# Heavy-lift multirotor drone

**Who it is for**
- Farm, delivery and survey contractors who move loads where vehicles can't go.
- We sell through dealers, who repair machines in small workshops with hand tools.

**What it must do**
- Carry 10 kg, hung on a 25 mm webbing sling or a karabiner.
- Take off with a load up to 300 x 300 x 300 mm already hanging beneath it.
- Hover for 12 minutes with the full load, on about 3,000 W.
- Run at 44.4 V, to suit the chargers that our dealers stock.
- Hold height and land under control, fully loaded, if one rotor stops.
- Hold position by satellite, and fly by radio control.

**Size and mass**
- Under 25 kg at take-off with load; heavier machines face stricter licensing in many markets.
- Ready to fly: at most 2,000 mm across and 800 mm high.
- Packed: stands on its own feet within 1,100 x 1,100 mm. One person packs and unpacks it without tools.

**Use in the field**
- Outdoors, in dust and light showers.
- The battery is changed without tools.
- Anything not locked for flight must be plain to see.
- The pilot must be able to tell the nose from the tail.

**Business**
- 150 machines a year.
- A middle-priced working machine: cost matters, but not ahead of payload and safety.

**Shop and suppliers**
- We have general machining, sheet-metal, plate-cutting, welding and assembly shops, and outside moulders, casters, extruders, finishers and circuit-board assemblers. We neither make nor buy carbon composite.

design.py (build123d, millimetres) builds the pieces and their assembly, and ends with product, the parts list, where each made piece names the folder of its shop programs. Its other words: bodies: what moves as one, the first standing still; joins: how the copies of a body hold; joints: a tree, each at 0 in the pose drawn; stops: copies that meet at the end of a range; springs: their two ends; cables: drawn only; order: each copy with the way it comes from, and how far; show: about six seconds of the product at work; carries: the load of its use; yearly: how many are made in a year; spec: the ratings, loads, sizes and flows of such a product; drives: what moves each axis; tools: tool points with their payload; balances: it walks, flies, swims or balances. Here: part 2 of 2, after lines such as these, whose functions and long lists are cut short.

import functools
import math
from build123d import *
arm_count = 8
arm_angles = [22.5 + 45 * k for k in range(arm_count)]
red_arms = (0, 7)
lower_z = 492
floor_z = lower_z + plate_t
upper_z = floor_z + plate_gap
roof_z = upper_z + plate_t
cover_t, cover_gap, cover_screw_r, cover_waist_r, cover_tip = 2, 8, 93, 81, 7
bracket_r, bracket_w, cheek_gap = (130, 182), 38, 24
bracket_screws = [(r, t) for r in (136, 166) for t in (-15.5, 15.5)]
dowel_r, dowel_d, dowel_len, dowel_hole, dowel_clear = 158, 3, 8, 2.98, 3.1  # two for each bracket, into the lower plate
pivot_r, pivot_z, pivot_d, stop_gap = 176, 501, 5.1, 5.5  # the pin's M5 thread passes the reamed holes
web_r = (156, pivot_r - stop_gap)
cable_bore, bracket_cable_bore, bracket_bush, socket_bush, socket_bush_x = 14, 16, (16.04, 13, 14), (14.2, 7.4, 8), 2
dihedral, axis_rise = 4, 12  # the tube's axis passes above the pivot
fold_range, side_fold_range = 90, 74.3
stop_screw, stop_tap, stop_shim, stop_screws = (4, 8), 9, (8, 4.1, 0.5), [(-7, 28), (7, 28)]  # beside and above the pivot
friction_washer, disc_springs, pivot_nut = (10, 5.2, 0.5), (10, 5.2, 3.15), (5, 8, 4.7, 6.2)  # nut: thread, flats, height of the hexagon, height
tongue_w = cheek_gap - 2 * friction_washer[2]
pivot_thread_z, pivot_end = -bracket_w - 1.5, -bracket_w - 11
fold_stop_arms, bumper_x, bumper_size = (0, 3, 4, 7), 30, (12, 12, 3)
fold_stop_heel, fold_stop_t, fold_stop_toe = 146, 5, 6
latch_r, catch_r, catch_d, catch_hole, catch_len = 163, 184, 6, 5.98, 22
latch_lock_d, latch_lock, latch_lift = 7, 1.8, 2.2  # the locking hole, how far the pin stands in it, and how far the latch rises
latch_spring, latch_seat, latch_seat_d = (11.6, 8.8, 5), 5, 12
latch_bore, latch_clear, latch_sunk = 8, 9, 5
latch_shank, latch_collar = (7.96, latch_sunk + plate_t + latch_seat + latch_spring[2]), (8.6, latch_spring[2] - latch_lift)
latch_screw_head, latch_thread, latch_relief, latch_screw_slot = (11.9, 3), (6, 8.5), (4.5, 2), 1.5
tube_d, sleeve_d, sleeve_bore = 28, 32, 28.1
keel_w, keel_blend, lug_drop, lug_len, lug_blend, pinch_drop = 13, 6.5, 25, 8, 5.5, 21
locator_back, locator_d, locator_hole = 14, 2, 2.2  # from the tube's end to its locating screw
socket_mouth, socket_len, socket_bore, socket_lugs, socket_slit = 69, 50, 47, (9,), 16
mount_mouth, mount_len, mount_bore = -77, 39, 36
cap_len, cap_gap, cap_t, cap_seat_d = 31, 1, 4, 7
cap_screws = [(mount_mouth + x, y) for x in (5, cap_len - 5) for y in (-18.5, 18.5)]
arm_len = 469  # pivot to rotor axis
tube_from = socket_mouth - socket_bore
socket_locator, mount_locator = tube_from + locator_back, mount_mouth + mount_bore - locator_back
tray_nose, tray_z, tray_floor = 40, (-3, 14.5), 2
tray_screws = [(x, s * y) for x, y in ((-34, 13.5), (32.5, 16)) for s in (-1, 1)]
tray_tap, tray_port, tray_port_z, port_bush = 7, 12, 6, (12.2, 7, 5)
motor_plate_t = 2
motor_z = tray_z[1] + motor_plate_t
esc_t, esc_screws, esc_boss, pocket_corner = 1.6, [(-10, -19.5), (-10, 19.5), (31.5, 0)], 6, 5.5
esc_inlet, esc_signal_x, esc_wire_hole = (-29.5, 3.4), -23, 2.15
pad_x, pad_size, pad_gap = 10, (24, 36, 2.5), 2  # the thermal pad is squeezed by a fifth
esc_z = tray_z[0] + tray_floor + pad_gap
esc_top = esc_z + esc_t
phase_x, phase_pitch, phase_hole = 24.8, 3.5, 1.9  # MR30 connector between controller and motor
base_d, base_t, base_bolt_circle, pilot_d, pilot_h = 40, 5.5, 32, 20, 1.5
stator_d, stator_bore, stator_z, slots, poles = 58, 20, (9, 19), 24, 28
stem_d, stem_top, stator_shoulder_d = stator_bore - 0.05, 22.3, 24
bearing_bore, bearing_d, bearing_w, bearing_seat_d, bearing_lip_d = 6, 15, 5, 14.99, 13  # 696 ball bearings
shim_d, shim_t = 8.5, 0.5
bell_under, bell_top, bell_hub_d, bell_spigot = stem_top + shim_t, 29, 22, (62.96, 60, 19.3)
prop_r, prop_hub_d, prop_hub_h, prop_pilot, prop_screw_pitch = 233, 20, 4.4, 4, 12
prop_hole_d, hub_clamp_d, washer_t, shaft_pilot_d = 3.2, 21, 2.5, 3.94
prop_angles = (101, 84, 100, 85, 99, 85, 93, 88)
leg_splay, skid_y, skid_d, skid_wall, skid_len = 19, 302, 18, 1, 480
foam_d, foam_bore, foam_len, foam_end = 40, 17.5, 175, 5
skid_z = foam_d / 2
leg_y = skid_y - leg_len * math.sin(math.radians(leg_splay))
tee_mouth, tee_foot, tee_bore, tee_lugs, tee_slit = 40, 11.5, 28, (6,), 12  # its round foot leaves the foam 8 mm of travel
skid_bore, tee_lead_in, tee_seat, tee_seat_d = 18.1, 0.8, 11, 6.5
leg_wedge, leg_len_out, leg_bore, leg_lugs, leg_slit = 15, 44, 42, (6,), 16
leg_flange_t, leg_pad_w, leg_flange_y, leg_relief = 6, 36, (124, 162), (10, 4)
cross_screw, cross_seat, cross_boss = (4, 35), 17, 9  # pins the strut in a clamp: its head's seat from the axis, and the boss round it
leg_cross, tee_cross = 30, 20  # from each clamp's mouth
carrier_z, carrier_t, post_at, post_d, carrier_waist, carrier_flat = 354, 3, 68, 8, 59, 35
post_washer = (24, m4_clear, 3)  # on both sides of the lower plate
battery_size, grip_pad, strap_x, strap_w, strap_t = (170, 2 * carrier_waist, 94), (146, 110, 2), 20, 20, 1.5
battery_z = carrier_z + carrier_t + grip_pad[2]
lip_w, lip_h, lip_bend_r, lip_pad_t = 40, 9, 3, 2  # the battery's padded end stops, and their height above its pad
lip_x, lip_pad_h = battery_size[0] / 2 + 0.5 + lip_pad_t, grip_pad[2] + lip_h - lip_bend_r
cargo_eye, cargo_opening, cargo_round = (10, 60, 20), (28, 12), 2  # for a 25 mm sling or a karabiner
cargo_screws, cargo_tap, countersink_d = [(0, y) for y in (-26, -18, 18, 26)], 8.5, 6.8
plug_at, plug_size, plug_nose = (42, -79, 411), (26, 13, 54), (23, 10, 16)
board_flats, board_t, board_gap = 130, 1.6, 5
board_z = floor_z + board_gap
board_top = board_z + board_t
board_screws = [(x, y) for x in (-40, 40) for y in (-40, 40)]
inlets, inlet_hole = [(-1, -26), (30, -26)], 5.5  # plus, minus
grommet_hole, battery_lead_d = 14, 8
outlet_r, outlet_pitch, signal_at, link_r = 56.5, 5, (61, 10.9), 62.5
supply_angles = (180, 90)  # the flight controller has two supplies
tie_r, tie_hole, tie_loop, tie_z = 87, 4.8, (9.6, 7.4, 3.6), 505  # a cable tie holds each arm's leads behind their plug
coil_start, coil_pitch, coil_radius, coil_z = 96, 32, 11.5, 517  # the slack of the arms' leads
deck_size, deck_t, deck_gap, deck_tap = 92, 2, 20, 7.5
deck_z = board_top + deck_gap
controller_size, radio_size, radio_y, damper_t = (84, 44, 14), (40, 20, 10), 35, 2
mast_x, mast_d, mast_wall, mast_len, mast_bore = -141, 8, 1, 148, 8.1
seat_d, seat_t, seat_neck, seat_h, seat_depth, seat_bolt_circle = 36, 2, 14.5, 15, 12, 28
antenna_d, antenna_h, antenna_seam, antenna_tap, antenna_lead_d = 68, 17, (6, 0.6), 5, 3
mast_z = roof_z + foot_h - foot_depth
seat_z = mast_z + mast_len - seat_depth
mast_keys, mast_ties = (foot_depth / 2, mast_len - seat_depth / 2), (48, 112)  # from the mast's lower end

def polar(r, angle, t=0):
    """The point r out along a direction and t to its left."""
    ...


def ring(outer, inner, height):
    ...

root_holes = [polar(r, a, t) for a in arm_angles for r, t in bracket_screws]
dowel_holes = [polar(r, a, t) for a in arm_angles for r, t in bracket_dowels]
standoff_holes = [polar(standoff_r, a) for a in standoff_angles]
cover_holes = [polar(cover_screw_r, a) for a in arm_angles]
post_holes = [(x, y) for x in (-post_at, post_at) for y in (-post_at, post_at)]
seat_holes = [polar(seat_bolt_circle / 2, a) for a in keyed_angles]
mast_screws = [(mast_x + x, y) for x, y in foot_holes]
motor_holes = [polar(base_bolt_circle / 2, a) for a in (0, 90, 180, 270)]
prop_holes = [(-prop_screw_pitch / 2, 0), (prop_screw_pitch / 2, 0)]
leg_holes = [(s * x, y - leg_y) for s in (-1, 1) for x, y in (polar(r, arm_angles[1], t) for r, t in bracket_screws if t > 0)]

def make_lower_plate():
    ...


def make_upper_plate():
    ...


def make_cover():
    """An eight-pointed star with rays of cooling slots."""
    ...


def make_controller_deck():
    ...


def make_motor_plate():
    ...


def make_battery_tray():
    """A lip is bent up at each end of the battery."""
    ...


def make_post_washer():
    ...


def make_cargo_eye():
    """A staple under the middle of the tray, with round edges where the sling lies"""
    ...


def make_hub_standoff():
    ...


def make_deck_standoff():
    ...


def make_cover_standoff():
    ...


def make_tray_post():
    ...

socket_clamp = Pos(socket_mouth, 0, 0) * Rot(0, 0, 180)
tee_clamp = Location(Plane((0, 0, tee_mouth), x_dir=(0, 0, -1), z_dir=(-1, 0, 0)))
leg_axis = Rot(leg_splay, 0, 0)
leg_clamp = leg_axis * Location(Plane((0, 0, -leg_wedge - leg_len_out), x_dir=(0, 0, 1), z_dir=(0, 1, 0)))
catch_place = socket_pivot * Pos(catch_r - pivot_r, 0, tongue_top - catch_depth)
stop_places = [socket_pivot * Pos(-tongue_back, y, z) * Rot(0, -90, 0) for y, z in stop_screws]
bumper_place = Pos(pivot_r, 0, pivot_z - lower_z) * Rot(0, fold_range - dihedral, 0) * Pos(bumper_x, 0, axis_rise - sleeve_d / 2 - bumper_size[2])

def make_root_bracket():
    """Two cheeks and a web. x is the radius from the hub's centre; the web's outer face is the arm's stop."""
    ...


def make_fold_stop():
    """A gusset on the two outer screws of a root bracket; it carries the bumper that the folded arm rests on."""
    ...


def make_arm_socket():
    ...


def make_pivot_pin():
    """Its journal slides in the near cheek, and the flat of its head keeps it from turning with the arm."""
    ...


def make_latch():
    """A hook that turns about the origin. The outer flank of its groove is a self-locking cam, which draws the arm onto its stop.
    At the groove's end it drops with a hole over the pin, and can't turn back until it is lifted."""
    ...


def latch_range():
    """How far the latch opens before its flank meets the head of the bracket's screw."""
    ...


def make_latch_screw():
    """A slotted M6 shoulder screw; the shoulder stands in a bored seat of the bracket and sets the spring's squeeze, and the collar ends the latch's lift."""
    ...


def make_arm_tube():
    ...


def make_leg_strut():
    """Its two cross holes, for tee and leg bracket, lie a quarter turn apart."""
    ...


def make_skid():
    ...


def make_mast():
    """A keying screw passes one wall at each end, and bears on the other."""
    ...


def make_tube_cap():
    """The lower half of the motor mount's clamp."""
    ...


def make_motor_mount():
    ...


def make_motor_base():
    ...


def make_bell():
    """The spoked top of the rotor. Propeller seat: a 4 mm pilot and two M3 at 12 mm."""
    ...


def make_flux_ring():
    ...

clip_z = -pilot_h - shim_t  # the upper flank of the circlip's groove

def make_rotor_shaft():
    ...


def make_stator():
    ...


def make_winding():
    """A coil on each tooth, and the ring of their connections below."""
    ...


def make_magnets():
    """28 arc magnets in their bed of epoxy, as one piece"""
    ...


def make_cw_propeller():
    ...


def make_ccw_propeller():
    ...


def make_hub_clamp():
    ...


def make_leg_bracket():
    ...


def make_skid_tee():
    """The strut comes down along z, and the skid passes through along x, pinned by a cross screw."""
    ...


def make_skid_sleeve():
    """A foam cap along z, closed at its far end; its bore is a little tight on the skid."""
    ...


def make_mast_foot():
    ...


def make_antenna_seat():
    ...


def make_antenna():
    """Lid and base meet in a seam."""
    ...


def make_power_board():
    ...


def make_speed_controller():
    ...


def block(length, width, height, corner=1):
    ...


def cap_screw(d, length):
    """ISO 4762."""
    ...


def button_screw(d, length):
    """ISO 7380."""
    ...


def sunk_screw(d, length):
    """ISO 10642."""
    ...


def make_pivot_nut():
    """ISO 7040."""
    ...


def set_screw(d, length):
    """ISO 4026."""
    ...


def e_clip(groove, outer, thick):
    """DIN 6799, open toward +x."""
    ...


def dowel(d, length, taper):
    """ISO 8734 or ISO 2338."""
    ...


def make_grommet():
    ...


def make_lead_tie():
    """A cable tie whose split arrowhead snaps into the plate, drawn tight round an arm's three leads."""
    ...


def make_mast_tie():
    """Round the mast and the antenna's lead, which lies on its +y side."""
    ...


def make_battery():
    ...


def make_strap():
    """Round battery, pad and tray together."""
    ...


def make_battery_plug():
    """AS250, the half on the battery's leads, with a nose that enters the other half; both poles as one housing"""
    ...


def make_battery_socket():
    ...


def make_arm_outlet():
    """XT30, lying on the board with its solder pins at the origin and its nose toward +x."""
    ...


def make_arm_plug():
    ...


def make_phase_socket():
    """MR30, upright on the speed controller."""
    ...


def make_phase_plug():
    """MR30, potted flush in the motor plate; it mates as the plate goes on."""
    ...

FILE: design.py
def jst_gh(pins):
    """A side-entry socket with its plug in, open toward +x."""
    with BuildPart() as connector:
        add(block(4.2, 3.25 + 1.25 * pins, 4.25, 0.3))
        add(Pos(3, 0, 0.5) * block(3, 1.25 + 1.25 * pins, 3.25, 0.3))
    return connector.part


def make_flight_controller():
    with BuildPart() as case:
        add(block(*controller_size, 4))
        chamfer(case.edges().group_by(Axis.Z)[-1], 2)
    return case.part


# Places
stations = [Rot(0, 0, a) for a in arm_angles]
arms = [s * Pos(pivot_r, 0, pivot_z) * Rot(0, -dihedral, 0) * Pos(0, 0, axis_rise) for s in stations]
mounts = [a * Pos(arm_len, 0, 0) for a in arms]
motors = [m * Pos(0, 0, motor_z) for m in mounts]
rotors = [m * Rot(0, 0, a) for m, a in zip(motors, prop_angles)]
latches = [s * Pos(latch_r, 0, roof_z) for s in stations]
pivots = [s * Pos(pivot_r, bracket_w / 2, pivot_z) * Rot(-90, 0, 0) for s in stations]
sides = [Rot(0, 0, 0), Rot(0, 0, 180)]  # left, right
leg_tops = [s * Pos(0, leg_y, lower_z) for s in sides]
skids = [s * Pos(0, skid_y, skid_z) * leg_axis for s in sides]
tees = [skids[0], skids[1] * Rot(0, 0, 180)]  # both lugs point forward
sleeves = [Pos(0, y, skid_z) * Rot(0, turn, 0) * Pos(0, 0, skid_len / 2 + foam_end - foam_len) for turn in (90, -90) for y in (skid_y, -skid_y)]
bearing_z = (-pilot_h, stem_top - bearing_w)
black_arms = [k for k in range(arm_count) if k not in red_arms]
FLIP, INWARD = Rot(180, 0, 0), Rot(-90, 0, 0)
leg_screws = [(top * Pos(x, y, 0)).position for top in leg_tops for x, y in leg_holes]
fold_stops = [stations[k] * Pos(0, 0, lower_z) for k in fold_stop_arms]
fold_stop_screws = [(s * Pos(r, t, 0)).position for s in fold_stops for r, t in bracket_screws[2:]]
plain_root_holes = [(x, y) for x, y in root_holes if all(math.hypot(x - p.X, y - p.Y) > 1 for p in leg_screws + fold_stop_screws)]
mast_key_x = math.sqrt((mast_d / 2 - mast_wall) ** 2 - 1.14 ** 2) - 10  # the tip of an M3 x 10 lies on the mast's far wall


def pinch(place, lugs):
    return [place * Pos(x, keel_w / 2, -pinch_drop) * INWARD for x in lugs]


arm_pinches = [p for a in arms for p in pinch(a * socket_clamp, socket_lugs)]
leg_pinches = [p for top, tee in zip(leg_tops, tees) for p in pinch(top * leg_clamp, leg_lugs) + pinch(tee * tee_clamp, tee_lugs)]
leg_crosses = [place * Pos(x, cross_seat, 0) * INWARD for top, tee in zip(leg_tops, tees) for place, x in ((top * leg_clamp, leg_cross), (tee * tee_clamp, tee_cross))]
locators = [p for a, m in zip(arms, mounts) for p in (a * Pos(socket_locator, 0, sleeve_d / 2 + 0.2), m * Pos(mount_locator, 0, sleeve_d / 2 + 0.2))]

if __name__ == "__main__":
    bracket, socket, mount, tube, latch = make_root_bracket(), make_arm_socket(), make_motor_mount(), make_arm_tube(), make_latch()
    pivot_pin, latch_screw, catch_pin, motor_plate, esc = make_pivot_pin(), make_latch_screw(), dowel(catch_d, catch_len, 1.2), make_motor_plate(), make_speed_controller()
    base, stator, winding, bell, flux_ring, magnets, shaft = make_motor_base(), make_stator(), make_winding(), make_bell(), make_flux_ring(), make_magnets(), make_rotor_shaft()
    cw_prop, ccw_prop, prop_clamp, cap = make_cw_propeller(), make_ccw_propeller(), make_hub_clamp(), make_tube_cap()
    leg_bracket, strut, tee, skid, foam = make_leg_bracket(), make_leg_strut(), make_skid_tee(), make_skid(), make_skid_sleeve()
    hub_standoff, deck_standoff, cover_standoff, post = make_hub_standoff(), make_deck_standoff(), make_cover_standoff(), make_tray_post()
    inner_ring, outer_ring, shim = ring(8.9, bearing_bore, bearing_w), ring(bearing_d, 9.1, bearing_w), ring(shim_d, 6.1, shim_t)
    fold_stop, bumper, spreader, bracket_dowel = make_fold_stop(), block(*bumper_size), make_post_washer(), dowel(dowel_d, dowel_len, 0.3)
    fibre_washer, spring_pack, lock_nut, stop_washer = ring(*friction_washer), ring(*disc_springs), make_pivot_nut(), ring(*stop_shim)
    wave_spring, spacer, shaft_clip, grommet, strap = ring(*latch_spring), ring(6, 3, board_gap), e_clip(5, 11, 0.7), make_grommet(), make_strap()
    phase_socket, phase_plug, lead_tie, mast_tie, lip_pad = make_phase_socket(), make_phase_plug(), make_lead_tie(), make_mast_tie(), block(lip_pad_h, lip_w, lip_pad_t)
    cap_10, cap_12, cap_16, cap_25, cap_m4, stop_head = cap_screw(3, 10), cap_screw(3, 12), cap_screw(3, 16), cap_screw(3, 25), cap_screw(4, 16), cap_screw(*stop_screw)
    button_6, button_8, button_12, button_small = button_screw(3, 6), button_screw(3, 8), button_screw(3, 12), button_screw(2.5, 5)
    grub, mast_key, sunk_10, strut_screw = set_screw(locator_d, 4), set_screw(3, 10), sunk_screw(3, 10), cap_screw(*cross_screw)
    pad, outlet, arm_plug, signal_plug, radio = block(*pad_size), make_arm_outlet(), make_arm_plug(), jst_gh(2), block(*radio_size, 2)
    root_bush, fold_bush, tip_bush, deck_top = ring(*bracket_bush), ring(*socket_bush), ring(*port_bush), deck_z + deck_t

    assembly = Compound(children=[
        Pos(0, 0, lower_z) * make_lower_plate(),  # Lower plate-1
        Pos(0, 0, upper_z) * make_upper_plate(),  # Upper plate-1
        Pos(0, 0, roof_z + cover_gap) * make_cover(),  # Cover-1
        *[Pos(x, y, floor_z) * hub_standoff for x, y in standoff_holes],  # Hub standoff
        *[Pos(x, y, roof_z) * cover_standoff for x, y in cover_holes],  # Cover standoff
        *[Pos(x, y, lower_z) * FLIP * cap_10 for x, y in plain_root_holes + standoff_holes],  # Lower screw, thread lock
        *[Pos(x, y, roof_z) * cap_10 for x, y in root_holes + standoff_holes],  # Upper screw, thread lock
        *[Pos(x, y, upper_z) * FLIP * button_6 for x, y in cover_holes],  # Cover standoff screw, thread lock
        *[Pos(x, y, roof_z + cover_gap + cover_t) * button_6 for x, y in cover_holes],  # Cover screw, thread lock
        *[stations[k] * Pos(0, 0, floor_z) * bracket for k in black_arms],  # Root bracket
        *[stations[k] * Pos(0, 0, floor_z) * bracket for k in red_arms],  # Red root bracket
        *[s * Pos(web_r[1] - 0.1, 0, pivot_z + axis_rise) * Rot(0, -90, 0) * root_bush for s in stations],  # Root bush
        *[p * pivot_pin for p in pivots],  # Pivot pin
        *[p * Pos(0, 0, -bracket_w) * FLIP * spring_pack for p in pivots],  # Disc springs
        *[p * Pos(0, 0, -bracket_w - disc_springs[2]) * FLIP * lock_nut for p in pivots],  # Pivot nut
        *[Pos(x, y, lower_z) * bracket_dowel for x, y in dowel_holes],  # Bracket dowel
        *[s * fold_stop for s in fold_stops],  # Fold stop
        *[s * bumper_place * bumper for s in fold_stops],  # Bumper
        *[Pos(p.X, p.Y, lower_z - fold_stop_t) * FLIP * cap_16 for p in fold_stop_screws],  # Fold stop screw, thread lock
        *[s * Pos(tie_r, 0, floor_z) * lead_tie for s in stations],  # Lead tie
        *[p * latch for p in latches],  # Latch
        *[p * Pos(0, 0, latch_seat) * wave_spring for p in latches],  # Wave spring
        *[s * Pos(latch_r, 0, upper_z - latch_sunk + latch_shank[1]) * latch_screw for s in stations],  # Latch screw, thread lock
        *[arms[k] * socket for k in black_arms],  # Arm socket
        *[arms[k] * socket for k in red_arms],  # Red arm socket
        *[a * catch_place * catch_pin for a in arms],  # Catch pin
        *[a * p * stop_washer for a in arms for p in stop_places],  # Stop shim
        *[a * p * Pos(0, 0, stop_shim[2]) * stop_head for a in arms for p in stop_places],  # Stop screw, thread lock
        *[a * Pos(0, s * tongue_w / 2, -axis_rise) * Rot(-90 * s, 0, 0) * fibre_washer for a in arms for s in (1, -1)],  # Friction washer
        *[a * Pos(socket_bush_x, 0, 0) * Rot(0, 90, 0) * fold_bush for a in arms],  # Socket grommet
        *[a * Pos(tube_from, 0, 0) * tube for a in arms],  # Arm tube
        *[mounts[k] * mount for k in black_arms],  # Motor mount
        *[mounts[k] * mount for k in red_arms],  # Red motor mount
        *[m * Pos(mount_mouth + mount_bore + 0.5, 0, tray_port_z) * Rot(0, 90, 0) * tip_bush for m in mounts],  # Mount grommet
        *[mounts[k] * cap for k in black_arms],  # Tube cap
        *[mounts[k] * cap for k in red_arms],  # Red tube cap
        *[m * Pos(x, y, -cap_gap / 2 - cap_t) * FLIP * cap_10 for m in mounts for x, y in cap_screws],  # Cap screw, thread lock
        *[p * cap_12 for p in arm_pinches + leg_pinches],  # Pinch screw, thread lock
        *[p * strut_screw for p in leg_crosses],  # Strut screw, thread lock
        *[p * grub for p in locators],  # Locating screw, thread lock
        *[m * Pos(pad_x, 0, esc_z - pad_gap) * pad for m in mounts],  # Thermal pad
        *[m * Pos(0, 0, esc_z) * esc for m in mounts],  # Speed controller
        *[m * Pos(phase_x, 0, esc_top) * phase_socket for m in mounts],  # Phase socket
        *[m * Pos(phase_x, 0, esc_top) * phase_plug for m in mounts],  # Phase plug
        *[m * Pos(x, y, esc_top) * button_small for m in mounts for x, y in esc_screws],  # Controller screw, thread lock
        *[m * Pos(0, 0, tray_z[1]) * motor_plate for m in mounts],  # Motor plate
        *[m * Pos(x, y, 0) * button_8 for m in motors for x, y in tray_screws],  # Motor plate screw, thread lock
        *[m * Pos(x, y, -motor_plate_t) * FLIP * button_8 for m in motors for x, y in motor_holes],  # Motor screw, thread lock
        *[m * base for m in motors],  # Motor base
        *[m * stator for m in motors],  # Stator
        *[m * winding for m in motors],  # Stator winding
        *[m * Pos(0, 0, z) * outer_ring for m in motors for z in bearing_z],  # Bearing outer ring
        *[r * Pos(0, 0, z) * inner_ring for r in rotors for z in bearing_z],  # Bearing inner ring
        *[r * Pos(0, 0, z) * shim for r in rotors for z in (clip_z, stem_top)],  # Shim
        *[r * Pos(0, 0, clip_z - 0.725) * shaft_clip for r in rotors],  # Shaft clip
        *[r * shaft for r in rotors],  # Rotor shaft
        *[r * bell for r in rotors],  # Motor bell
        *[r * flux_ring for r in rotors],  # Flux ring
        *[r * magnets for r in rotors],  # Rotor magnets
        *[r * Pos(0, 0, bell_top) * cw_prop for r in rotors[0::2]],  # CW propeller
        *[r * Pos(0, 0, bell_top) * ccw_prop for r in rotors[1::2]],  # CCW propeller
        *[r * Pos(0, 0, bell_top + prop_hub_h) * prop_clamp for r in rotors],  # Hub clamp
        *[r * Pos(x, y, bell_top + prop_hub_h + washer_t) * button_12 for r in rotors for x, y in prop_holes],  # Hub screw, thread lock
        *[top * leg_bracket for top in leg_tops],  # Leg bracket
        *[Pos(p.X, p.Y, lower_z - leg_flange_t) * FLIP * cap_16 for p in leg_screws],  # Leg screw, thread lock
        *[s * Pos(0, 0, tee_mouth - tee_bore) * strut for s in skids],  # Leg strut
        *[t * tee for t in tees],  # Skid tee
        *[s * skid for s in skids],  # Skid
        *[t * Pos(0, -tee_seat, 0) * Rot(90, 0, 0) * cap_25 for t in tees],  # Skid screw, thread lock
        *[s * foam for s in sleeves[:2]],  # Red skid sleeve
        *[s * foam for s in sleeves[2:]],  # Skid sleeve
        *[Pos(x, y, carrier_z + carrier_t) * post for x, y in post_holes],  # Tray post
        Pos(0, 0, carrier_z) * make_battery_tray(),  # Battery tray-1
        *[Pos(x, y, z) * spreader for z in (floor_z, lower_z - post_washer[2]) for x, y in post_holes],  # Post washer
        *[Pos(x, y, z) * turn * cap_m4 for z, turn in ((floor_z + post_washer[2], Rot()), (carrier_z, FLIP)) for x, y in post_holes],  # Post screw, thread lock
        Pos(0, 0, carrier_z) * make_cargo_eye(),  # Cargo eye-1
        *[Pos(x, y, carrier_z + carrier_t - 0.05) * sunk_10 for x, y in cargo_screws],  # Eye screw, thread lock
        Pos(0, 0, carrier_z + carrier_t) * block(*grip_pad, 6),  # Battery pad-1
        *[s * Pos(lip_x, 0, battery_z + lip_h - lip_pad_h / 2) * Rot(0, -90, 0) * lip_pad for s in sides],  # Lip pad
        Pos(0, 0, battery_z) * make_battery(),  # Battery-1
        *[Pos(x, 0, carrier_z) * strap for x in (-strap_x, strap_x)],  # Battery strap
        Pos(plug_at) * make_battery_plug(),  # Battery plug-1
        Pos(plug_at) * make_battery_socket(),  # Battery socket-1
        *[Pos(x, y, lower_z) * grommet for x, y in inlets],  # Grommet
        *[Pos(x, y, floor_z) * spacer for x, y in board_screws],  # Board spacer
        Pos(0, 0, board_z) * make_power_board(),  # Power board-1
        *[s * Pos(outlet_r, 0, board_top) * outlet for s in stations],  # Arm outlet
        *[s * Pos(outlet_r, 0, board_top) * arm_plug for s in stations],  # Arm plug
        *[s * Pos(*signal_at, board_top) * signal_plug for s in stations],  # Signal connector
        Pos(link_r, 0, board_top) * jst_gh(10),  # Throttle connector-1
        *[Rot(0, 0, a) * Pos(link_r, 0, board_top) * jst_gh(6) for a in supply_angles],  # Supply connector
        *[Pos(x, y, board_top) * deck_standoff for x, y in board_screws],  # Deck standoff
        *[Pos(x, y, lower_z) * FLIP * cap_16 for x, y in board_screws],  # Board screw, thread lock
        Pos(0, 0, deck_z) * make_controller_deck(),  # Controller deck-1
        *[Pos(x, y, deck_top) * button_8 for x, y in board_screws],  # Deck screw, thread lock
        Pos(0, 0, deck_top) * block(70, 36, damper_t, 3),  # Damping pad-1
        Pos(0, 0, deck_top + damper_t) * make_flight_controller(),  # Flight controller-1
        Pos(0, radio_y, deck_top) * radio,  # Receiver-1
        Pos(0, -radio_y, deck_top) * radio,  # Telemetry radio-1
        Pos(mast_x, 0, roof_z) * make_mast_foot(),  # Mast foot-1
        *[Pos(x, y, upper_z) * FLIP * button_8 for x, y in mast_screws],  # Foot screw, thread lock
        Pos(mast_x, 0, mast_z) * make_mast(),  # Mast-1
        *[Pos(mast_x + mast_key_x, 0, mast_z + z) * Rot(0, -90, 0) * mast_key for z in mast_keys],  # Mast screw, thread lock
        *[Pos(mast_x, 0, mast_z + z) * mast_tie for z in mast_ties],  # Mast tie
        Pos(mast_x, 0, seat_z) * make_antenna_seat(),  # Antenna seat-1
        Pos(mast_x, 0, seat_z + seat_h) * make_antenna(),  # GNSS antenna-1
        *[Pos(mast_x + x, y, seat_z + seat_h - seat_t) * FLIP * button_6 for x, y in seat_holes],  # Antenna screw, nylon patch
    ])


# The product

def at(place, x=0, y=0, z=0):
    return [round(v, 3) for v in (place * Pos(x, y, z)).position]


def way(place, x=0, y=0, z=0):
    return [round(v, 5) for v in ((place * Pos(x, y, z)).position - place.position).normalized()]


def copies(name, count, k=0):
    """The k-th set of count copies."""
    return [f"{name}-{k * count + i + 1}" for i in range(count)]


def screws(name, count, k=0):
    return copies(f"{name} screw, thread lock", count, k)


def fitting(name, k):
    return f"Red {name.lower()}-{red_arms.index(k) + 1}" if k in red_arms else f"{name}-{black_arms.index(k) + 1}"


def prop_name(k):
    return f"{'CCW' if k % 2 else 'CW'} propeller-{k // 2 + 1}"


def put(names, place, direction, travel):
    return {"put": [names] if isinstance(names, str) else names, "from": way(place, *direction), "travel": travel}


HUB = Location()
ABOVE, BELOW, AHEAD, BEHIND, LEFT, RIGHT = (0, 0, 1), (0, 0, -1), (1, 0, 0), (-1, 0, 0), (0, 1, 0), (0, -1, 0)
CARBON, BLACK, RED, GOLD = "#1b1c1f plastic", "#141416 anodised", "#b3123c anodised", "#d2ad2e anodised"
ALLOY, STRONG_ALLOY, SHEET, LAMINATE = "aluminium 6061-T6", "aluminium 7075-T6", "aluminium 5052-H32", "phenolic laminate"


def made(folder, material, finish, **more):
    return {"folder": folder, "material": material, "finish": finish, **more}


def bought(name, material, finish, grams, **more):
    return {"bought": name, "material": material, "finish": finish, "grams": grams, **more}


def black_screw(size):
    return {"bought": size, "finish": "blackened steel"}


STATOR = "wound stator 5810 of a brushless outrunner motor, 24 slots, 170 rpm/V, 44.4 V 25 A, sensorless"
AS250 = "AS250 connector pair, two poles, 8 mm contacts with an anti-spark tip, 90 A, 250 A peak"
pieces = {
    "Lower plate": made("lower_plate", LAMINATE, CARBON),
    "Upper plate": made("upper_plate", LAMINATE, CARBON),
    "Cover": made("cover", LAMINATE, CARBON),
    "Battery tray": made("battery_tray", SHEET, BLACK),
    "Post washer": made("post_washer", SHEET, BLACK),
    "Cargo eye": made("cargo_eye", ALLOY, BLACK),
    "Controller deck": made("controller_deck", LAMINATE, CARBON),
    "Motor plate": made("motor_plate", SHEET, BLACK),
    "Hub standoff": made("hub_standoff", ALLOY, "aluminium"),
    "Cover standoff": made("cover_standoff", ALLOY, BLACK),
    "Deck standoff": made("deck_standoff", ALLOY, BLACK),
    "Tray post": made("tray_post", ALLOY, BLACK),
    "Root bracket": made("root_bracket", ALLOY, BLACK),
    "Red root bracket": made("root_bracket", ALLOY, RED),
    "Arm socket": made("arm_socket", ALLOY, BLACK),
    "Red arm socket": made("arm_socket", ALLOY, RED),
    "Motor mount": made("motor_mount", ALLOY, BLACK),
    "Red motor mount": made("motor_mount", ALLOY, RED),
    "Tube cap": made("tube_cap", ALLOY, BLACK),
    "Red tube cap": made("tube_cap", ALLOY, RED),
    "Arm tube": made("arm_tube", ALLOY, BLACK),
    "Pivot pin": made("pivot_pin", "stainless steel 420", "stainless steel",
                      threads=[{"male": True, "d": pivot_nut[0], "pitch": 0.8, "from": [0, 0, pivot_thread_z], "to": [0, 0, pivot_end]}]),
    "Fold stop": made("fold_stop", ALLOY, BLACK),
    "Latch": made("latch", STRONG_ALLOY, BLACK),
    "Latch screw, thread lock": made("latch_screw", "stainless steel 420", "stainless steel",
                                     threads=[{"male": True, "d": latch_thread[0], "pitch": 1, "from": [0, 0, -latch_shank[1] - latch_relief[1]], "to": [0, 0, -latch_shank[1] - latch_thread[1]]}]),
    "Motor base": made("motor_base", ALLOY, BLACK),
    "Motor bell": made("motor_bell", STRONG_ALLOY, GOLD),
    "Flux ring": made("flux_ring", "mild steel S235", "#141416 paint"),
    "Rotor shaft": made("rotor_shaft", "stainless steel 420", "stainless steel"),
    "CW propeller": made("cw_propeller", "PA6-GF30", "#232428 plastic"),
    "CCW propeller": made("ccw_propeller", "PA6-GF30", "#232428 plastic"),
    "Hub clamp": made("hub_clamp", SHEET, BLACK),
    "Leg bracket": made("leg_bracket", ALLOY, BLACK),
    "Leg strut": made("leg_strut", STRONG_ALLOY, BLACK),
    "Skid tee": made("skid_tee", ALLOY, BLACK),
    "Skid": made("skid", STRONG_ALLOY, BLACK),
    "Skid sleeve": made("skid_sleeve", "foam", "black rubber"),
    "Red skid sleeve": made("skid_sleeve", "foam", "#a82440 rubber"),
    "Mast foot": made("mast_foot", ALLOY, "aluminium"),
    "Mast": made("mast", ALLOY, BLACK),
    "Antenna seat": made("antenna_seat", ALLOY, BLACK),
    "Power board": made("power_board", "FR4", "black plastic"),
    "Speed controller": made("speed_controller", "FR4", "green plastic"),
    "Stator": bought(STATOR, "electrical steel M270-35A", "steel", 82),
    "Stator winding": bought(STATOR, "copper", "copper", 42),
    "Rotor magnets": bought("set of 28 arc magnets N45SH, 10 x 5.5 x 2, for the outrunner's rotor", "neodymium", "nickel", 24),
    "Bearing outer ring": {"bought": "BEARING 696"},
    "Bearing inner ring": {"bought": "BEARING 696"},
    "Shim": bought("shim washer 6 x 8.5 x 0.5", "stainless steel 304", "stainless steel", 0.1),  # the lower one is picked from 0.3 to 0.7 to set the end play
    "Shaft clip": {"bought": "DIN6799 5"},
    "Pivot nut": {"bought": "ISO7040 M5", "finish": "stainless steel"},
    "Disc springs": bought("pack of six disc springs DIN 2093 10 x 5.2 x 0.5, two sets of three, free length 3.5, 950 N at 3.15", "spring steel", "blackened steel", 1.3),
    "Friction washer": bought("fibre friction washer 5.2 x 10 x 0.5", LAMINATE, "brown plastic", 0.04),
    "Stop shim": bought("shim washer DIN 988 4 x 8 x 0.5", "stainless steel 304", "stainless steel", 0.15),  # picked from 0.1 to 0.9
    "Bumper": bought("self-adhesive bumper 12 x 12 x 3, 90 Shore A", "rubber NBR", "black rubber", 0.5),
    "Bracket dowel": {"bought": "ISO2338 3x8"},
    "Catch pin": bought("hardened dowel pin ISO 8734 6 m6 x 22, type C1", "stainless steel 420", "stainless steel", 4.8),
    "Wave spring": bought("stainless crest-to-crest wave spring for a 12 mm bore, free length 7.2, 12 N at 5, solid at 2", "spring steel", "stainless steel", 0.4),
    "Thermal pad": bought("self-adhesive thermal gap pad 24 x 36 x 2.5, 5 W/mK, 30 Shore 00", "silicone", "grey rubber", 5),
    "Lower screw, thread lock": {"bought": "ISO4762 M3x10", "finish": "stainless steel"},
    "Upper screw, thread lock": {"bought": "ISO4762 M3x10", "finish": "stainless steel"},
    "Cover standoff screw, thread lock": black_screw("ISO7380 M3x6"),
    "Cover screw, thread lock": {"bought": "ISO7380 M3x6", "finish": "stainless steel"},
    "Pinch screw, thread lock": black_screw("ISO4762 M3x12"),
    "Cap screw, thread lock": black_screw("ISO4762 M3x10"),
    "Locating screw, thread lock": black_screw("ISO4026 M2x4"),
    "Mast screw, thread lock": black_screw("ISO4026 M3x10"),
    "Antenna screw, nylon patch": black_screw("ISO7380 M3x6"),  # bought with a locking patch, as liquid thread lock cracks the antenna's ASA case
    "Stop screw, thread lock": black_screw("ISO4762 M4x8"),
    "Fold stop screw, thread lock": black_screw("ISO4762 M3x16"),
    "Eye screw, thread lock": black_screw("ISO10642 M3x10"),
    "Controller screw, thread lock": black_screw("ISO7380 M2.5x5"),
    "Motor plate screw, thread lock": {"bought": "ISO7380 M3x8", "finish": "stainless steel"},
    "Motor screw, thread lock": black_screw("ISO7380 M3x8"),
    "Deck screw, thread lock": black_screw("ISO7380 M3x8"),
    "Foot screw, thread lock": black_screw("ISO7380 M3x8"),
    "Hub screw, thread lock": black_screw("ISO7380 M3x12"),
    "Leg screw, thread lock": black_screw("ISO4762 M3x16"),
    "Board screw, thread lock": black_screw("ISO4762 M3x16"),
    "Skid screw, thread lock": black_screw("ISO4762 M3x25"),
    "Strut screw, thread lock": black_screw("ISO4762 M4x35"),
    "Post screw, thread lock": black_screw("ISO4762 M4x16"),
    "Board spacer": bought("threaded nylon spacer M3 x 5, 6 across", "PA6", "black plastic", 0.1,
                           threads=[{"male": False, "d": 3, "pitch": 0.5, "from": [0, 0, 0], "to": [0, 0, board_gap]}]),
    "Grommet": bought("rubber grommet, bore 10, for a 14 mm hole in a 3 mm panel", "rubber EPDM", "black rubber", 0.7),
    "Root bush": bought("plain nylon bush 13 x 16 x 14", "PA6", "black plastic", 1.1),
    "Socket grommet": bought("slit rubber sleeve grommet 14 x 7.4 x 8", "rubber EPDM", "black rubber", 1.1),
    "Mount grommet": bought("slit rubber sleeve grommet 12 x 7 x 5", "rubber EPDM", "black rubber", 0.5),
    "Lead tie": bought("push-mount cable tie 3.6 wide, for a 4.8 mm hole in a 3 mm panel", "PA6", "black plastic", 0.5, flexible=True),
    "Mast tie": bought("cable tie 2.5 wide", "PA6", "black plastic", 0.1, flexible=True),
    "Battery pad": bought("self-adhesive non-slip foam pad 146 x 110 x 2", "foam", "black rubber", 7),
    "Lip pad": bought("self-adhesive foam strip 40 x 8 x 2", "foam", "black rubber", 0.2),
    "Battery": bought("lithium polymer battery 12S 44.4 V 16 Ah 15C, with protection board and thermistor", "lithium polymer", "#17171a plastic", 3900),  # made to order in this size
    "Battery strap": bought("hook-and-loop battery strap, 20 mm webbing", "fabric", "black fabric", 12, flexible=True),
    "Battery plug": bought(AS250, "PA6", "#e0a526 plastic", 22),
    "Battery socket": bought(AS250, "PA6", "#e0a526 plastic", 24),
    "Arm outlet": bought("XT30PW-F board socket, 30 A", "PA6", "#e0a526 plastic", 1.5),
    "Arm plug": bought("XT30U-M plug, 30 A", "PA6", "#e0a526 plastic", 1),
    "Phase socket": bought("MR30-FB upright board socket, three poles, 30 A", "PA6", "#e0a526 plastic", 1.3),
    "Phase plug": bought("MR30-M plug, three poles, 30 A", "PA6", "#e0a526 plastic", 1.3),
    "Signal connector": bought("JST GH connector, 2 pins, socket with its plug", "PA6", "white plastic", 0.2),
    "Throttle connector": bought("JST GH connector, 10 pins, socket with its plug", "PA6", "white plastic", 0.6),
    "Supply connector": bought("JST GH connector, 6 pins, socket with its plug", "PA6", "white plastic", 0.4),
    "Damping pad": bought("self-adhesive damping foam pad 70 x 36 x 2", "foam", "grey rubber", 1),
    "Flight controller": bought("flight controller 5 V 2.5 W, with gyroscopes, accelerometers, barometer, 8 throttle outputs, two supply inputs and current-limited accessory ports", "ABS", "#2b2d33 plastic", 60),
    "Receiver": bought("radio control receiver 2.4 GHz, 16 channels, 5 V 0.5 W, with antenna lead", "ABS", "black plastic", 12),
    "Telemetry radio": bought("telemetry radio 915 MHz, 5 V 0.5 W, with antenna lead", "ABS", "black plastic", 16),
    "GNSS antenna": bought("GNSS receiver with compass and antenna, 5 V 0.5 W", "ASA", "#1d1d21 plastic", 45,
                           threads=[{"male": False, "d": 3, "pitch": 0.5, "from": [x, y, 0], "to": [x, y, antenna_tap]} for x, y in seat_holes]),
}

bodies = {"frame": ["Lower plate-1"]}
joins, joints, stops, springs, drives, cables, arm_steps = [], [], [], [], [], [], []

for k, (station, arm, mount_place, motor, rotor) in enumerate(zip(stations, arms, mounts, motors, rotors)):
    n = k + 1
    bracket_name, socket_name, mount_name, cap_name = (fitting(name, k) for name in ("Root bracket", "Arm socket", "Motor mount", "Tube cap"))
    outer_rings, inner_rings, shims, stop_shims, washers = (copies(name, 2, k) for name in ("Bearing outer ring", "Bearing inner ring", "Shim", "Stop shim", "Friction washer"))
    pinches, locks, stop_heads = screws("Pinch", 1, k), screws("Locating", 2, k), screws("Stop", 2, k)
    bodies[f"latch {n}"] = [f"Latch-{n}"]
    bodies[f"arm {n}"] = [socket_name, mount_name, cap_name, *pinches, *locks, *outer_rings, *stop_heads, *stop_shims, *washers,
                          *screws("Cap", 4, k), *screws("Controller", 3, k), *screws("Motor plate", 4, k), *screws("Motor", 4, k),
                          *(f"{name}-{n}" for name in ("Catch pin", "Socket grommet", "Arm tube", "Mount grommet", "Thermal pad", "Speed controller", "Phase socket", "Phase plug",
                                                       "Motor plate", "Motor base", "Stator", "Stator winding"))]
    bodies[f"rotor {n}"] = [prop_name(k), *inner_rings, *shims, *screws("Hub", 2, k),
                            *(f"{name}-{n}" for name in ("Shaft clip", "Rotor shaft", "Motor bell", "Flux ring", "Rotor magnets", "Hub clamp"))]
    # The lower bearing's outer ring is bonded with a retaining compound of medium strength, and thrust holds it against its shoulder
    joins += [[f"Catch pin-{n}", socket_name, "press"], [f"Arm tube-{n}", socket_name, "clamp"], [f"Arm tube-{n}", mount_name, "clamp"], [f"Arm tube-{n}", cap_name, "clamp"],
              [f"Stator-{n}", f"Motor base-{n}", "glue"], [f"Rotor shaft-{n}", f"Motor bell-{n}", "press"], [f"Flux ring-{n}", f"Motor bell-{n}", "glue"],
              [f"Rotor magnets-{n}", f"Flux ring-{n}", "glue"], [outer_rings[0], f"Motor base-{n}", "glue"], [outer_rings[1], f"Motor base-{n}", "press"],
              *([r, f"Rotor shaft-{n}", "press"] for r in inner_rings),
              [f"Root bush-{n}", bracket_name, "press"], [f"Socket grommet-{n}", socket_name, "press"], [f"Mount grommet-{n}", mount_name, "press"], [f"Thermal pad-{n}", mount_name, "glue"],
              *([d, bracket_name, "press"] for d in copies("Bracket dowel", 2, k)), *([w, socket_name, "glue"] for w in washers), [f"Lead tie-{n}", "Lower plate-1", "snap"],
              [f"Phase socket-{n}", f"Speed controller-{n}", "solder"], [f"Phase plug-{n}", f"Motor plate-{n}", "glue"],
              [f"Arm outlet-{n}", "Power board-1", "solder"], [f"Arm plug-{n}", f"Arm outlet-{n}", "press"], [f"Signal connector-{n}", "Power board-1", "solder"]]

    # To be carried or packed, front and rear arms go on to their bumpers, with the propeller turned along the arm; the side arms end on the skids' foam.
    x, y = polar(1, arm_angles[k])
    fold = {"name": f"fold {n}", "type": "hinge", "on": "frame", "moves": f"arm {n}", "at": at(station, pivot_r, 0, pivot_z), "axis": way(station, *LEFT),
            "range": [0, side_fold_range], "after": {f"latch {n}.slide": latch_lift, f"latch {n}.turn": latch_range()}, "holds_by": [f"Latch-{n}", f"Catch pin-{n}"]}
    rest = [mount_name, f"{'Red skid' if x > 0 else 'Skid'} sleeve-{1 if y > 0 else 2}"]
    if k in fold_stop_arms:
        fold.update(range=[0, fold_range], after={**fold["after"], f"rotor {n}": 90}, lifted=True)
        rest = [socket_name, f"Bumper-{fold_stop_arms.index(k) + 1}"]
    joints += [{"name": f"latch {n}", "type": "turn-slide", "on": "frame", "moves": f"latch {n}", "at": at(latches[k]), "axis": [0, 0, 1],
                "range": {"slide": [0, latch_lift], "turn": [0, latch_range()]}, "after": {f"latch {n}.slide": latch_lift}, "holds_by": [f"Latch-{n}", f"Catch pin-{n}"]},
               fold,
               {"name": f"rotor {n}", "type": "hinge", "on": f"arm {n}", "moves": f"rotor {n}", "at": at(motor, z=stator_z[0]), "axis": way(motor, *ABOVE)}]
    stops += [{"joint": f"fold {n}", "at": 0, "between": [stop_heads[0], bracket_name]}, {"joint": f"fold {n}", "at": fold["range"][1], "between": rest},
              {"joint": f"latch {n}.slide", "at": 0, "between": [f"Latch-{n}", "Upper plate-1"]},
              {"joint": f"latch {n}.slide", "at": latch_lift, "between": [f"Latch-{n}", screws("Latch", 1, k)[0]]},
              {"joint": f"latch {n}.turn", "at": 0, "between": [f"Latch-{n}", f"Catch pin-{n}"]},
              {"joint": f"latch {n}.turn", "at": latch_range(), "between": [f"Latch-{n}", screws("Upper", 4, k)[-1]]}]
    springs.append({"copy": f"Wave spring-{n}", "from": [f"latch {n}", at(latches[k], z=latch_seat)], "to": ["frame", at(latches[k], z=latch_seat + latch_spring[2])]})
    drives.append({"joint": f"rotor {n}", "by": [f"Stator-{n}", f"Rotor magnets-{n}"], "rated": 0.7, "peak": 1.4, "speed": 6200 * 6, "brake": False})

    arm_steps += [
        {"group": f"stator {n}", "steps": [
            {"put": [f"Motor base-{n}"]},
            put([outer_rings[1], inner_rings[1]], motor, ABOVE, 10), put([f"Stator-{n}", f"Stator winding-{n}"], motor, ABOVE, 25)]},
        {"group": f"bell {n}", "steps": [
            {"put": [f"Motor bell-{n}"]},
            put(f"Rotor shaft-{n}", motor, ABOVE, 40), put(f"Flux ring-{n}", motor, BELOW, 35), put(f"Rotor magnets-{n}", motor, BELOW, 30), put(shims[1], motor, BELOW, 35)]},
        # A sleeve through the empty lower seat backs the upper bearing's inner ring as the shaft goes in.
        # The lower bearing is then pushed on by its inner ring, with the shaft's top on the anvil.
        {"group": f"motor {n}", "steps": [
            {"put": [f"@stator {n}"]},
            put(f"@bell {n}", motor, ABOVE, 35), put([outer_rings[0], inner_rings[0]], motor, BELOW, 10),
            put(shims[0], motor, BELOW, 6), put(f"Shaft clip-{n}", rotor, BEHIND, 30),
            put(f"Motor plate-{n}", motor, BELOW, 10), put(screws("Motor", 4, k), motor, BELOW, 12), put(f"Phase plug-{n}", motor, BELOW, 10)]},
        {"group": f"controller {n}", "steps": [{"put": [f"Speed controller-{n}"]}, put(f"Phase socket-{n}", motor, ABOVE, 10)]},
        {"group": f"socket {n}", "steps": [
            {"put": [socket_name]},
            put(f"Catch pin-{n}", station, ABOVE, 12), put(washers[0], arm, LEFT, 5), put(washers[1], arm, RIGHT, 5),
            put(stop_shims, station, BEHIND, 5), put(stop_heads, station, BEHIND, 12)]},
        # The controller comes with its leads and their plugs on. They are drawn through port, tube and socket, and the slit grommets go on round them.
        {"group": f"arm {n}", "steps": [
            {"put": [mount_name]},
            put(f"Thermal pad-{n}", motor, ABOVE, 20), put(f"@controller {n}", motor, ABOVE, 20), put(screws("Controller", 3, k), motor, ABOVE, 20),
            put(f"Mount grommet-{n}", arm, BEHIND, 45), put(f"Arm tube-{n}", arm, BEHIND, 40), put(cap_name, arm, BELOW, 20), put(screws("Cap", 4, k), arm, BELOW, 25),
            put(f"@socket {n}", arm, BEHIND, 50), put(locks, arm, ABOVE, 10), put(pinches, arm, RIGHT, 25), put(f"Socket grommet-{n}", arm, BEHIND, 16),
            put(f"@motor {n}", motor, ABOVE, 15), put(screws("Motor plate", 4, k), motor, ABOVE, 50)]},
        put(f"@arm {n}", station, AHEAD, 25), put(f"Pivot pin-{n}", station, LEFT, 52), put(f"Disc springs-{n}", station, RIGHT, 14), put(f"Pivot nut-{n}", station, RIGHT, 12),
        put(f"Arm plug-{n}", station, AHEAD, 6.5), put(f"Lead tie-{n}", station, ABOVE, 8),
    ]

joins += [*([f"Leg strut-{n}", f"{name}-{n}", "clamp"] for n in (1, 2) for name in ("Leg bracket", "Skid tee")),
          *([f"{name}-{n}", f"Skid-{n}", "press"] for n in (1, 2) for name in ("Skid sleeve", "Red skid sleeve")),
          *([f"Battery strap-{n}", name, "tie"] for n in (1, 2) for name in ("Battery-1", "Battery tray-1")), *([name, "Battery tray-1", "glue"] for name in ("Battery pad-1", *copies("Lip pad", 2))),
          *([name, "Power board-1", "solder"] for name in ("Throttle connector-1", *copies("Supply connector", 2))),
          *([f"Bumper-{n}", f"Fold stop-{n}", "glue"] for n in range(1, len(fold_stop_arms) + 1)),
          ["Damping pad-1", "Controller deck-1", "glue"], ["Flight controller-1", "Damping pad-1", "glue"],
          ["Receiver-1", "Controller deck-1", "glue"], ["Telemetry radio-1", "Controller deck-1", "glue"],
          *([name, "Mast-1", "tie"] for name in copies("Mast tie", 2))]

bracket_steps = [{"group": f"bracket {k + 1}", "steps": [
    {"put": [fitting("Root bracket", k)]},
    put(copies("Bracket dowel", 2, k), station, BELOW, 8), put(f"Root bush-{k + 1}", station, AHEAD, 30)]} for k, station in enumerate(stations)]
bracket_steps += [put(f"@bracket {k + 1}", HUB, ABOVE, 10) for k in range(arm_count)]
fold_stop_steps = [step for i, place in enumerate(fold_stops) for step in (
    put(f"Fold stop-{i + 1}", HUB, BELOW, 10), put(screws("Fold stop", 2, i), HUB, BELOW, 20), put(f"Bumper-{i + 1}", place, AHEAD, 5))]

leg_steps = []
for k, (skid_place, tee_place, top) in enumerate(zip(skids, tees, leg_tops)):
    n, (top_pinch, tee_pinch), (top_pin, tee_pin) = k + 1, screws("Pinch", 2, arm_count // 2 + k), screws("Strut", 2, k)
    leg_steps += [
        {"group": f"leg {n}", "steps": [
            {"put": [f"Skid tee-{n}"]},
            put(f"Skid-{n}", HUB, BEHIND, skid_len / 2 + 30), put(screws("Skid", 1, k), tee_place, RIGHT, 35),
            put(f"Red skid sleeve-{n}", HUB, AHEAD, foam_len), put(f"Skid sleeve-{n}", HUB, BEHIND, foam_len),
            put(f"Leg strut-{n}", skid_place, ABOVE, 35), put(tee_pin, tee_place * tee_clamp, LEFT, 45), put(tee_pinch, tee_place * tee_clamp, LEFT, 25)]},
        put(f"@leg {n}", skid_place, BELOW, 50), put(top_pin, top * leg_clamp, LEFT, 45), put(top_pinch, top * leg_clamp, LEFT, 25),
    ]

lower_screws, standoff_count = screws("Lower", len(plain_root_holes) + len(standoff_holes)), len(standoff_holes)
order = [
    {"put": ["Lower plate-1"]},
    put(copies("Grommet", 2), HUB, ABOVE, 8),
    *bracket_steps, put(copies("Hub standoff", standoff_count), HUB, ABOVE, 10),
    put(lower_screws, HUB, BELOW, 15), *fold_stop_steps,
    put(copies("Leg bracket", 2), HUB, BELOW, 10), put(screws("Leg", 8), HUB, BELOW, 20),
    put(copies("Post washer", 4, 1), HUB, BELOW, 10), put(copies("Tray post", 4), HUB, BELOW, 10), put(copies("Post washer", 4), HUB, ABOVE, 10), put(screws("Post", 4), HUB, ABOVE, 20),
    put(copies("Board spacer", 4), HUB, ABOVE, 10), put(screws("Board", 4), HUB, BELOW, 20),  # the board then drops over four fixed studs
    {"group": "power board", "steps": [
        {"put": ["Power board-1"]},
        put([*copies("Arm outlet", 8), *copies("Signal connector", 8), "Throttle connector-1", *copies("Supply connector", 2)], HUB, ABOVE, 10)]},
    put("@power board", HUB, ABOVE, 50), put(copies("Deck standoff", 4), HUB, ABOVE, 40),
    *arm_steps,
    put("Controller deck-1", HUB, ABOVE, 30), put(screws("Deck", 4), HUB, ABOVE, 30),
    put(["Damping pad-1", "Receiver-1", "Telemetry radio-1"], HUB, ABOVE, 30), put("Flight controller-1", HUB, ABOVE, 30),
    {"group": "upper plate", "steps": [
        {"put": ["Upper plate-1"]},
        put([*copies("Cover standoff", 8), "Mast foot-1"], HUB, ABOVE, 10), put(screws("Cover standoff", 8) + screws("Foot", 3), HUB, BELOW, 12)]},
    put("@upper plate", HUB, ABOVE, 30), put(screws("Upper", len(root_holes) + standoff_count), HUB, ABOVE, 15),
    put(copies("Latch", 8), HUB, ABOVE, 15),
    put(copies("Wave spring", 8), HUB, ABOVE, 15), put(screws("Latch", 8), HUB, ABOVE, 25),
    {"group": "antenna", "steps": [{"put": ["Antenna seat-1"]}, put("GNSS antenna-1", HUB, ABOVE, 10), put(copies("Antenna screw, nylon patch", 3), HUB, BELOW, 10)]},
    put("Mast-1", HUB, ABOVE, 25), put("@antenna", HUB, ABOVE, 15), put(screws("Mast", 2), HUB, BEHIND, 14), {"put": copies("Mast tie", 2), "in_place": "tied"},
    put("Cover-1", HUB, ABOVE, 20), put(screws("Cover", 8), HUB, ABOVE, 10),
    *leg_steps,
    {"group": "tray", "steps": [
        {"put": ["Battery tray-1"]},
        put("Cargo eye-1", HUB, BELOW, 10), put(screws("Eye", 4), HUB, ABOVE, 14), put("Battery pad-1", HUB, ABOVE, 15),
        put("Lip pad-1", HUB, BEHIND, 5), put("Lip pad-2", HUB, AHEAD, 5)]},
    put("@tray", HUB, BELOW, 20), put(screws("Post", 4, 1), HUB, BELOW, 20),
    {"put": ["Battery-1"], "path": [[0, 0, lip_h + 0.5], [2 * lip_x + 10, 0, 0]]}, {"put": copies("Battery strap", 2), "in_place": "tied"},  # over the front lip, its leads trailing
    put(["Battery plug-1", "Battery socket-1"], HUB, RIGHT, 20),  # each half comes on its own leads, and they are mated before flight
    *(step for k, motor in enumerate(motors) for step in (
        put(prop_name(k), motor, ABOVE, 15), put(f"Hub clamp-{k + 1}", motor, ABOVE, 10), put(screws("Hub", 2, k), motor, ABOVE, 18))),
]


def lead(d, colour, *points):
    """A cable through (body, place, point, direction)."""
    return {"d": d, "finish": f"{colour} rubber", "through": [[body, at(place, *point), way(place, *direction)] for body, place, point, direction in points]}


def slack_turn(station, aside, up):
    """One turn of an arm's lead inside the hub. It gives 35 mm, and the full fold takes 23."""
    rate = coil_pitch / (2 * math.pi)
    return [("frame", station, (coil_start + coil_pitch * a / 360, aside + t, coil_z + up - drop), (rate, drop, t)) for a in (90, 180, 270) for drop, t in [polar(coil_radius, a)]]


def arm_lead(k, d, colour, start, aside, up, end):
    """From its plug through the tie, the slack turn, the bush and both grommets. The three share a braided sleeve across the fold"""
    station, body, port_x = stations[k], f"arm {k + 1}", mount_mouth + mount_bore
    return lead(d, colour, ("frame", station, start, AHEAD), ("frame", station, (tie_r, aside, tie_z + up), AHEAD), *slack_turn(station, 1.8 * aside, 1.8 * up),
                ("frame", station, (web_r[0] - 2, aside, pivot_z + axis_rise + up), AHEAD), (body, arms[k], (socket_bush_x + 1, aside, up), AHEAD), (body, arms[k], (40, aside, up), AHEAD),
                *((body, mounts[k], (port_x + x, aside, tray_port_z + up), AHEAD) for x in (-4, 5.5)), (body, mounts[k], end, AHEAD))


# Supply rails
#   44.4 V: battery (240 A) with its protection board, AS250 plug (90 A, 250 A peak), two 6 AWG leads, power board (200 A).
#     68 to 75 A in a loaded hover (21 to 22.5 kg), 184 A at full thrust, 200 A with all eight motors at their limit. The plug is the only hard stop.
#   44.4 V to each speed controller: 30 A fuse, XT30 plug, 14 AWG pair through bracket, socket and tube; 9 A in hover, 23 A at full thrust.
#     The controller reads its own shunt and thermistor: it limits the motor to 25 A, which is the peak torque, and cuts back from 100 C.
#   12 V and 3.3 V: made on each speed controller for its gate drivers and its microcontroller; 0.05 A.
#   5 V, twice: each from its own 2 A fuse, 1 A converter and lead to its own input of the flight controller, which runs on either.
#     Both radios and the GNSS receiver hang on the flight controller's current-limited ports; 0.8 A in all.
# Loads and signals
#   Each motor: three 16 AWG phase leads from its MR30 plug. No brake and no encoder: the induced voltage times the commutation.
#   Each throttle: flight controller, throttle lead, power board, signal lead through the arm, speed controller.
#   Battery volts and amperes: divider and shunts on the power board, through the first supply lead. Arming and motor cut come by radio.
for k, mount_place in enumerate(mounts):
    for side, colour in ((-1, "red"), (1, "black")):  # the XT30's plus pole is at -y
        cables.append(arm_lead(k, 3.2, colour, (outlet_r + 22, outlet_pitch / 2 * side, board_top + 2.6), 1.65 * side, -1, (esc_inlet[0], esc_inlet[1] * side, esc_top + 1.6)))
    cables.append(arm_lead(k, 2, "white", (signal_at[0] + 4.5, signal_at[1], board_top + 2.1), 0, 2, (esc_signal_x, 0, esc_top + 1)))
    cables += [lead(2.6, "black", *((f"arm {k + 1}", mount_place, (phase_x, i * phase_pitch, motor_z + z), ABOVE) for z in (0, stator_z[0] - 3))) for i in (-1, 0, 1)]

(plug_x, plug_y, plug_z), plug_end, lead_bend = plug_at, plug_size[2] / 2, 3 * battery_lead_d
radio_z, controller_z = deck_z + deck_t + radio_size[2] / 2, deck_z + deck_t + damper_t + 6
for side, colour, (x, y) in zip((-1, 1), ("red", "black"), inlets):
    # The battery's leads leave its front end and pass outside the post, so that it slides out with them
    wire_x, swing = plug_x + plug_size[0] / 4 * side, lead_bend + 6 - 5 * side
    cables.append(lead(battery_lead_d, colour, ("frame", HUB, (battery_size[0] / 2, swing - post_at, battery_z + 14), AHEAD),
                       ("frame", HUB, (battery_size[0] / 2 + swing, -post_at, battery_z + 6 + 2 * side), (0, -1, -0.2)),
                       ("frame", HUB, (battery_size[0] / 2 - 2, -post_at - swing, battery_z - 4 + 3 * side), (-1, 0, -0.1)),
                       ("frame", HUB, (wire_x, plug_y, plug_z - plug_end), ABOVE)))
    run, level = (x - wire_x, y - plug_y, 0), board_z - 3 - lead_bend
    dx, dy = (lead_bend * v / math.hypot(*run) for v in run[:2])
    cables.append(lead(battery_lead_d, colour, ("frame", HUB, (wire_x, plug_y, plug_z + plug_end), ABOVE), ("frame", HUB, (wire_x, plug_y, level - lead_bend), ABOVE),
                       ("frame", HUB, (wire_x + dx, plug_y + dy, level), run), ("frame", HUB, (x - dx, y - dy, level), run),
                       ("frame", HUB, (x, y, level + lead_bend), ABOVE), ("frame", HUB, (x, y, board_z), ABOVE)))
for side in (1, -1):
    end = side * controller_size[0] / 2
    cables += [lead(3, "black", ("frame", HUB, (side * (link_r + 4.5), 0, board_top + 2.1), (side, 0, 0)), ("frame", HUB, (side * 79, -4, 517), ABOVE),
                    ("frame", HUB, (side * 64, -8, controller_z), (-side, 0, 0)), ("frame", HUB, (end, -8, controller_z), (-side, 0, 0))),
               lead(2, "white", ("frame", HUB, (radio_size[0] / 2, side * radio_y, radio_z + 2), AHEAD), ("frame", HUB, (45, side * (radio_y - 2), controller_z), (1, -0.3 * side, 0)),
                    ("frame", HUB, (53, side * 23, controller_z), (0, -side, 0)), ("frame", HUB, (controller_size[0] / 2, side * 14, controller_z), BEHIND)),
               lead(1.5, "grey", ("frame", HUB, (-radio_size[0] / 2, side * radio_y, radio_z), BEHIND), ("frame", HUB, (-60, side * 45, radio_z), (-1, 0.7 * side, 0)),
                    ("frame", HUB, (-116, side * 100, radio_z - 8), (-1, side, 0)))]
cables.append(lead(3, "black", ("frame", HUB, (0, link_r + 4.5, board_top + 2.1), LEFT), ("frame", HUB, (0, 78, 516), ABOVE), ("frame", HUB, (0, 63, 531), (0, -1, 0.3)),
                   ("frame", HUB, (0, 44, controller_z + 4.5), RIGHT), ("frame", HUB, (0, controller_size[1] / 2, controller_z + 4.5), RIGHT)))
# The antenna's lead is tied to the outside of the mast, and its plug passes through the upper plate's rear window
beside_mast = (mast_d + antenna_lead_d) / 2
cables.append(lead(antenna_lead_d, "black", ("frame", HUB, (mast_x, seat_d / 2 + 3, seat_z + seat_h), BELOW), *(("frame", HUB, (mast_x, beside_mast, mast_z + z), BELOW) for z in (mast_ties[1] + 4, mast_ties[0])),
                   ("frame", HUB, (mast_x + 14, 12, roof_z + 22), (0.7, 0, -1)), ("frame", HUB, (mast_x + 30, 10, upper_z + 2), (0.7, -0.1, -1)), ("frame", HUB, (-92, 7, upper_z - 8), AHEAD),
                   ("frame", HUB, (-64, 6, controller_z), AHEAD), ("frame", HUB, (-controller_size[0] / 2, 6, controller_z), AHEAD)))


def spin(turns):
    return {f"rotor {k + 1}": 360 * turns * (1 if k % 2 else -1) for k in range(arm_count)}


product = {
    "name": "Heavy-lift octocopter drone",
    "yearly": 150,
    "pieces": pieces,
    "bodies": bodies,
    "joins": joins,
    "joints": joints,
    "stops": stops,
    "springs": springs,
    "drives": drives,
    "tools": [{"on": "Cargo eye-1", "at": [0, 0, carrier_z - cargo_opening[1]], "payload_kg": 10}],
    "carries": [{"on": ["Cargo eye-1"], "newtons": 98}],
    "balances": True,
    "cables": cables,
    "order": order,
    "show": [{"move": spin(1), "seconds": 1.5}, {"move": spin(12), "seconds": 4, "steady": True}, {"move": spin(13), "seconds": 1}],
    # The mass is an estimate, with the battery and without the load.
    "spec": {"grams": 12500, "volts": 44.4, "watts": 3300, "run_hours": 0.18, "use": "outdoor",
             "loads": [{"on": "Motor base-1", "newtons": 50, "way": way(motors[0], *ABOVE)}]},  # one rotor at full thrust
}
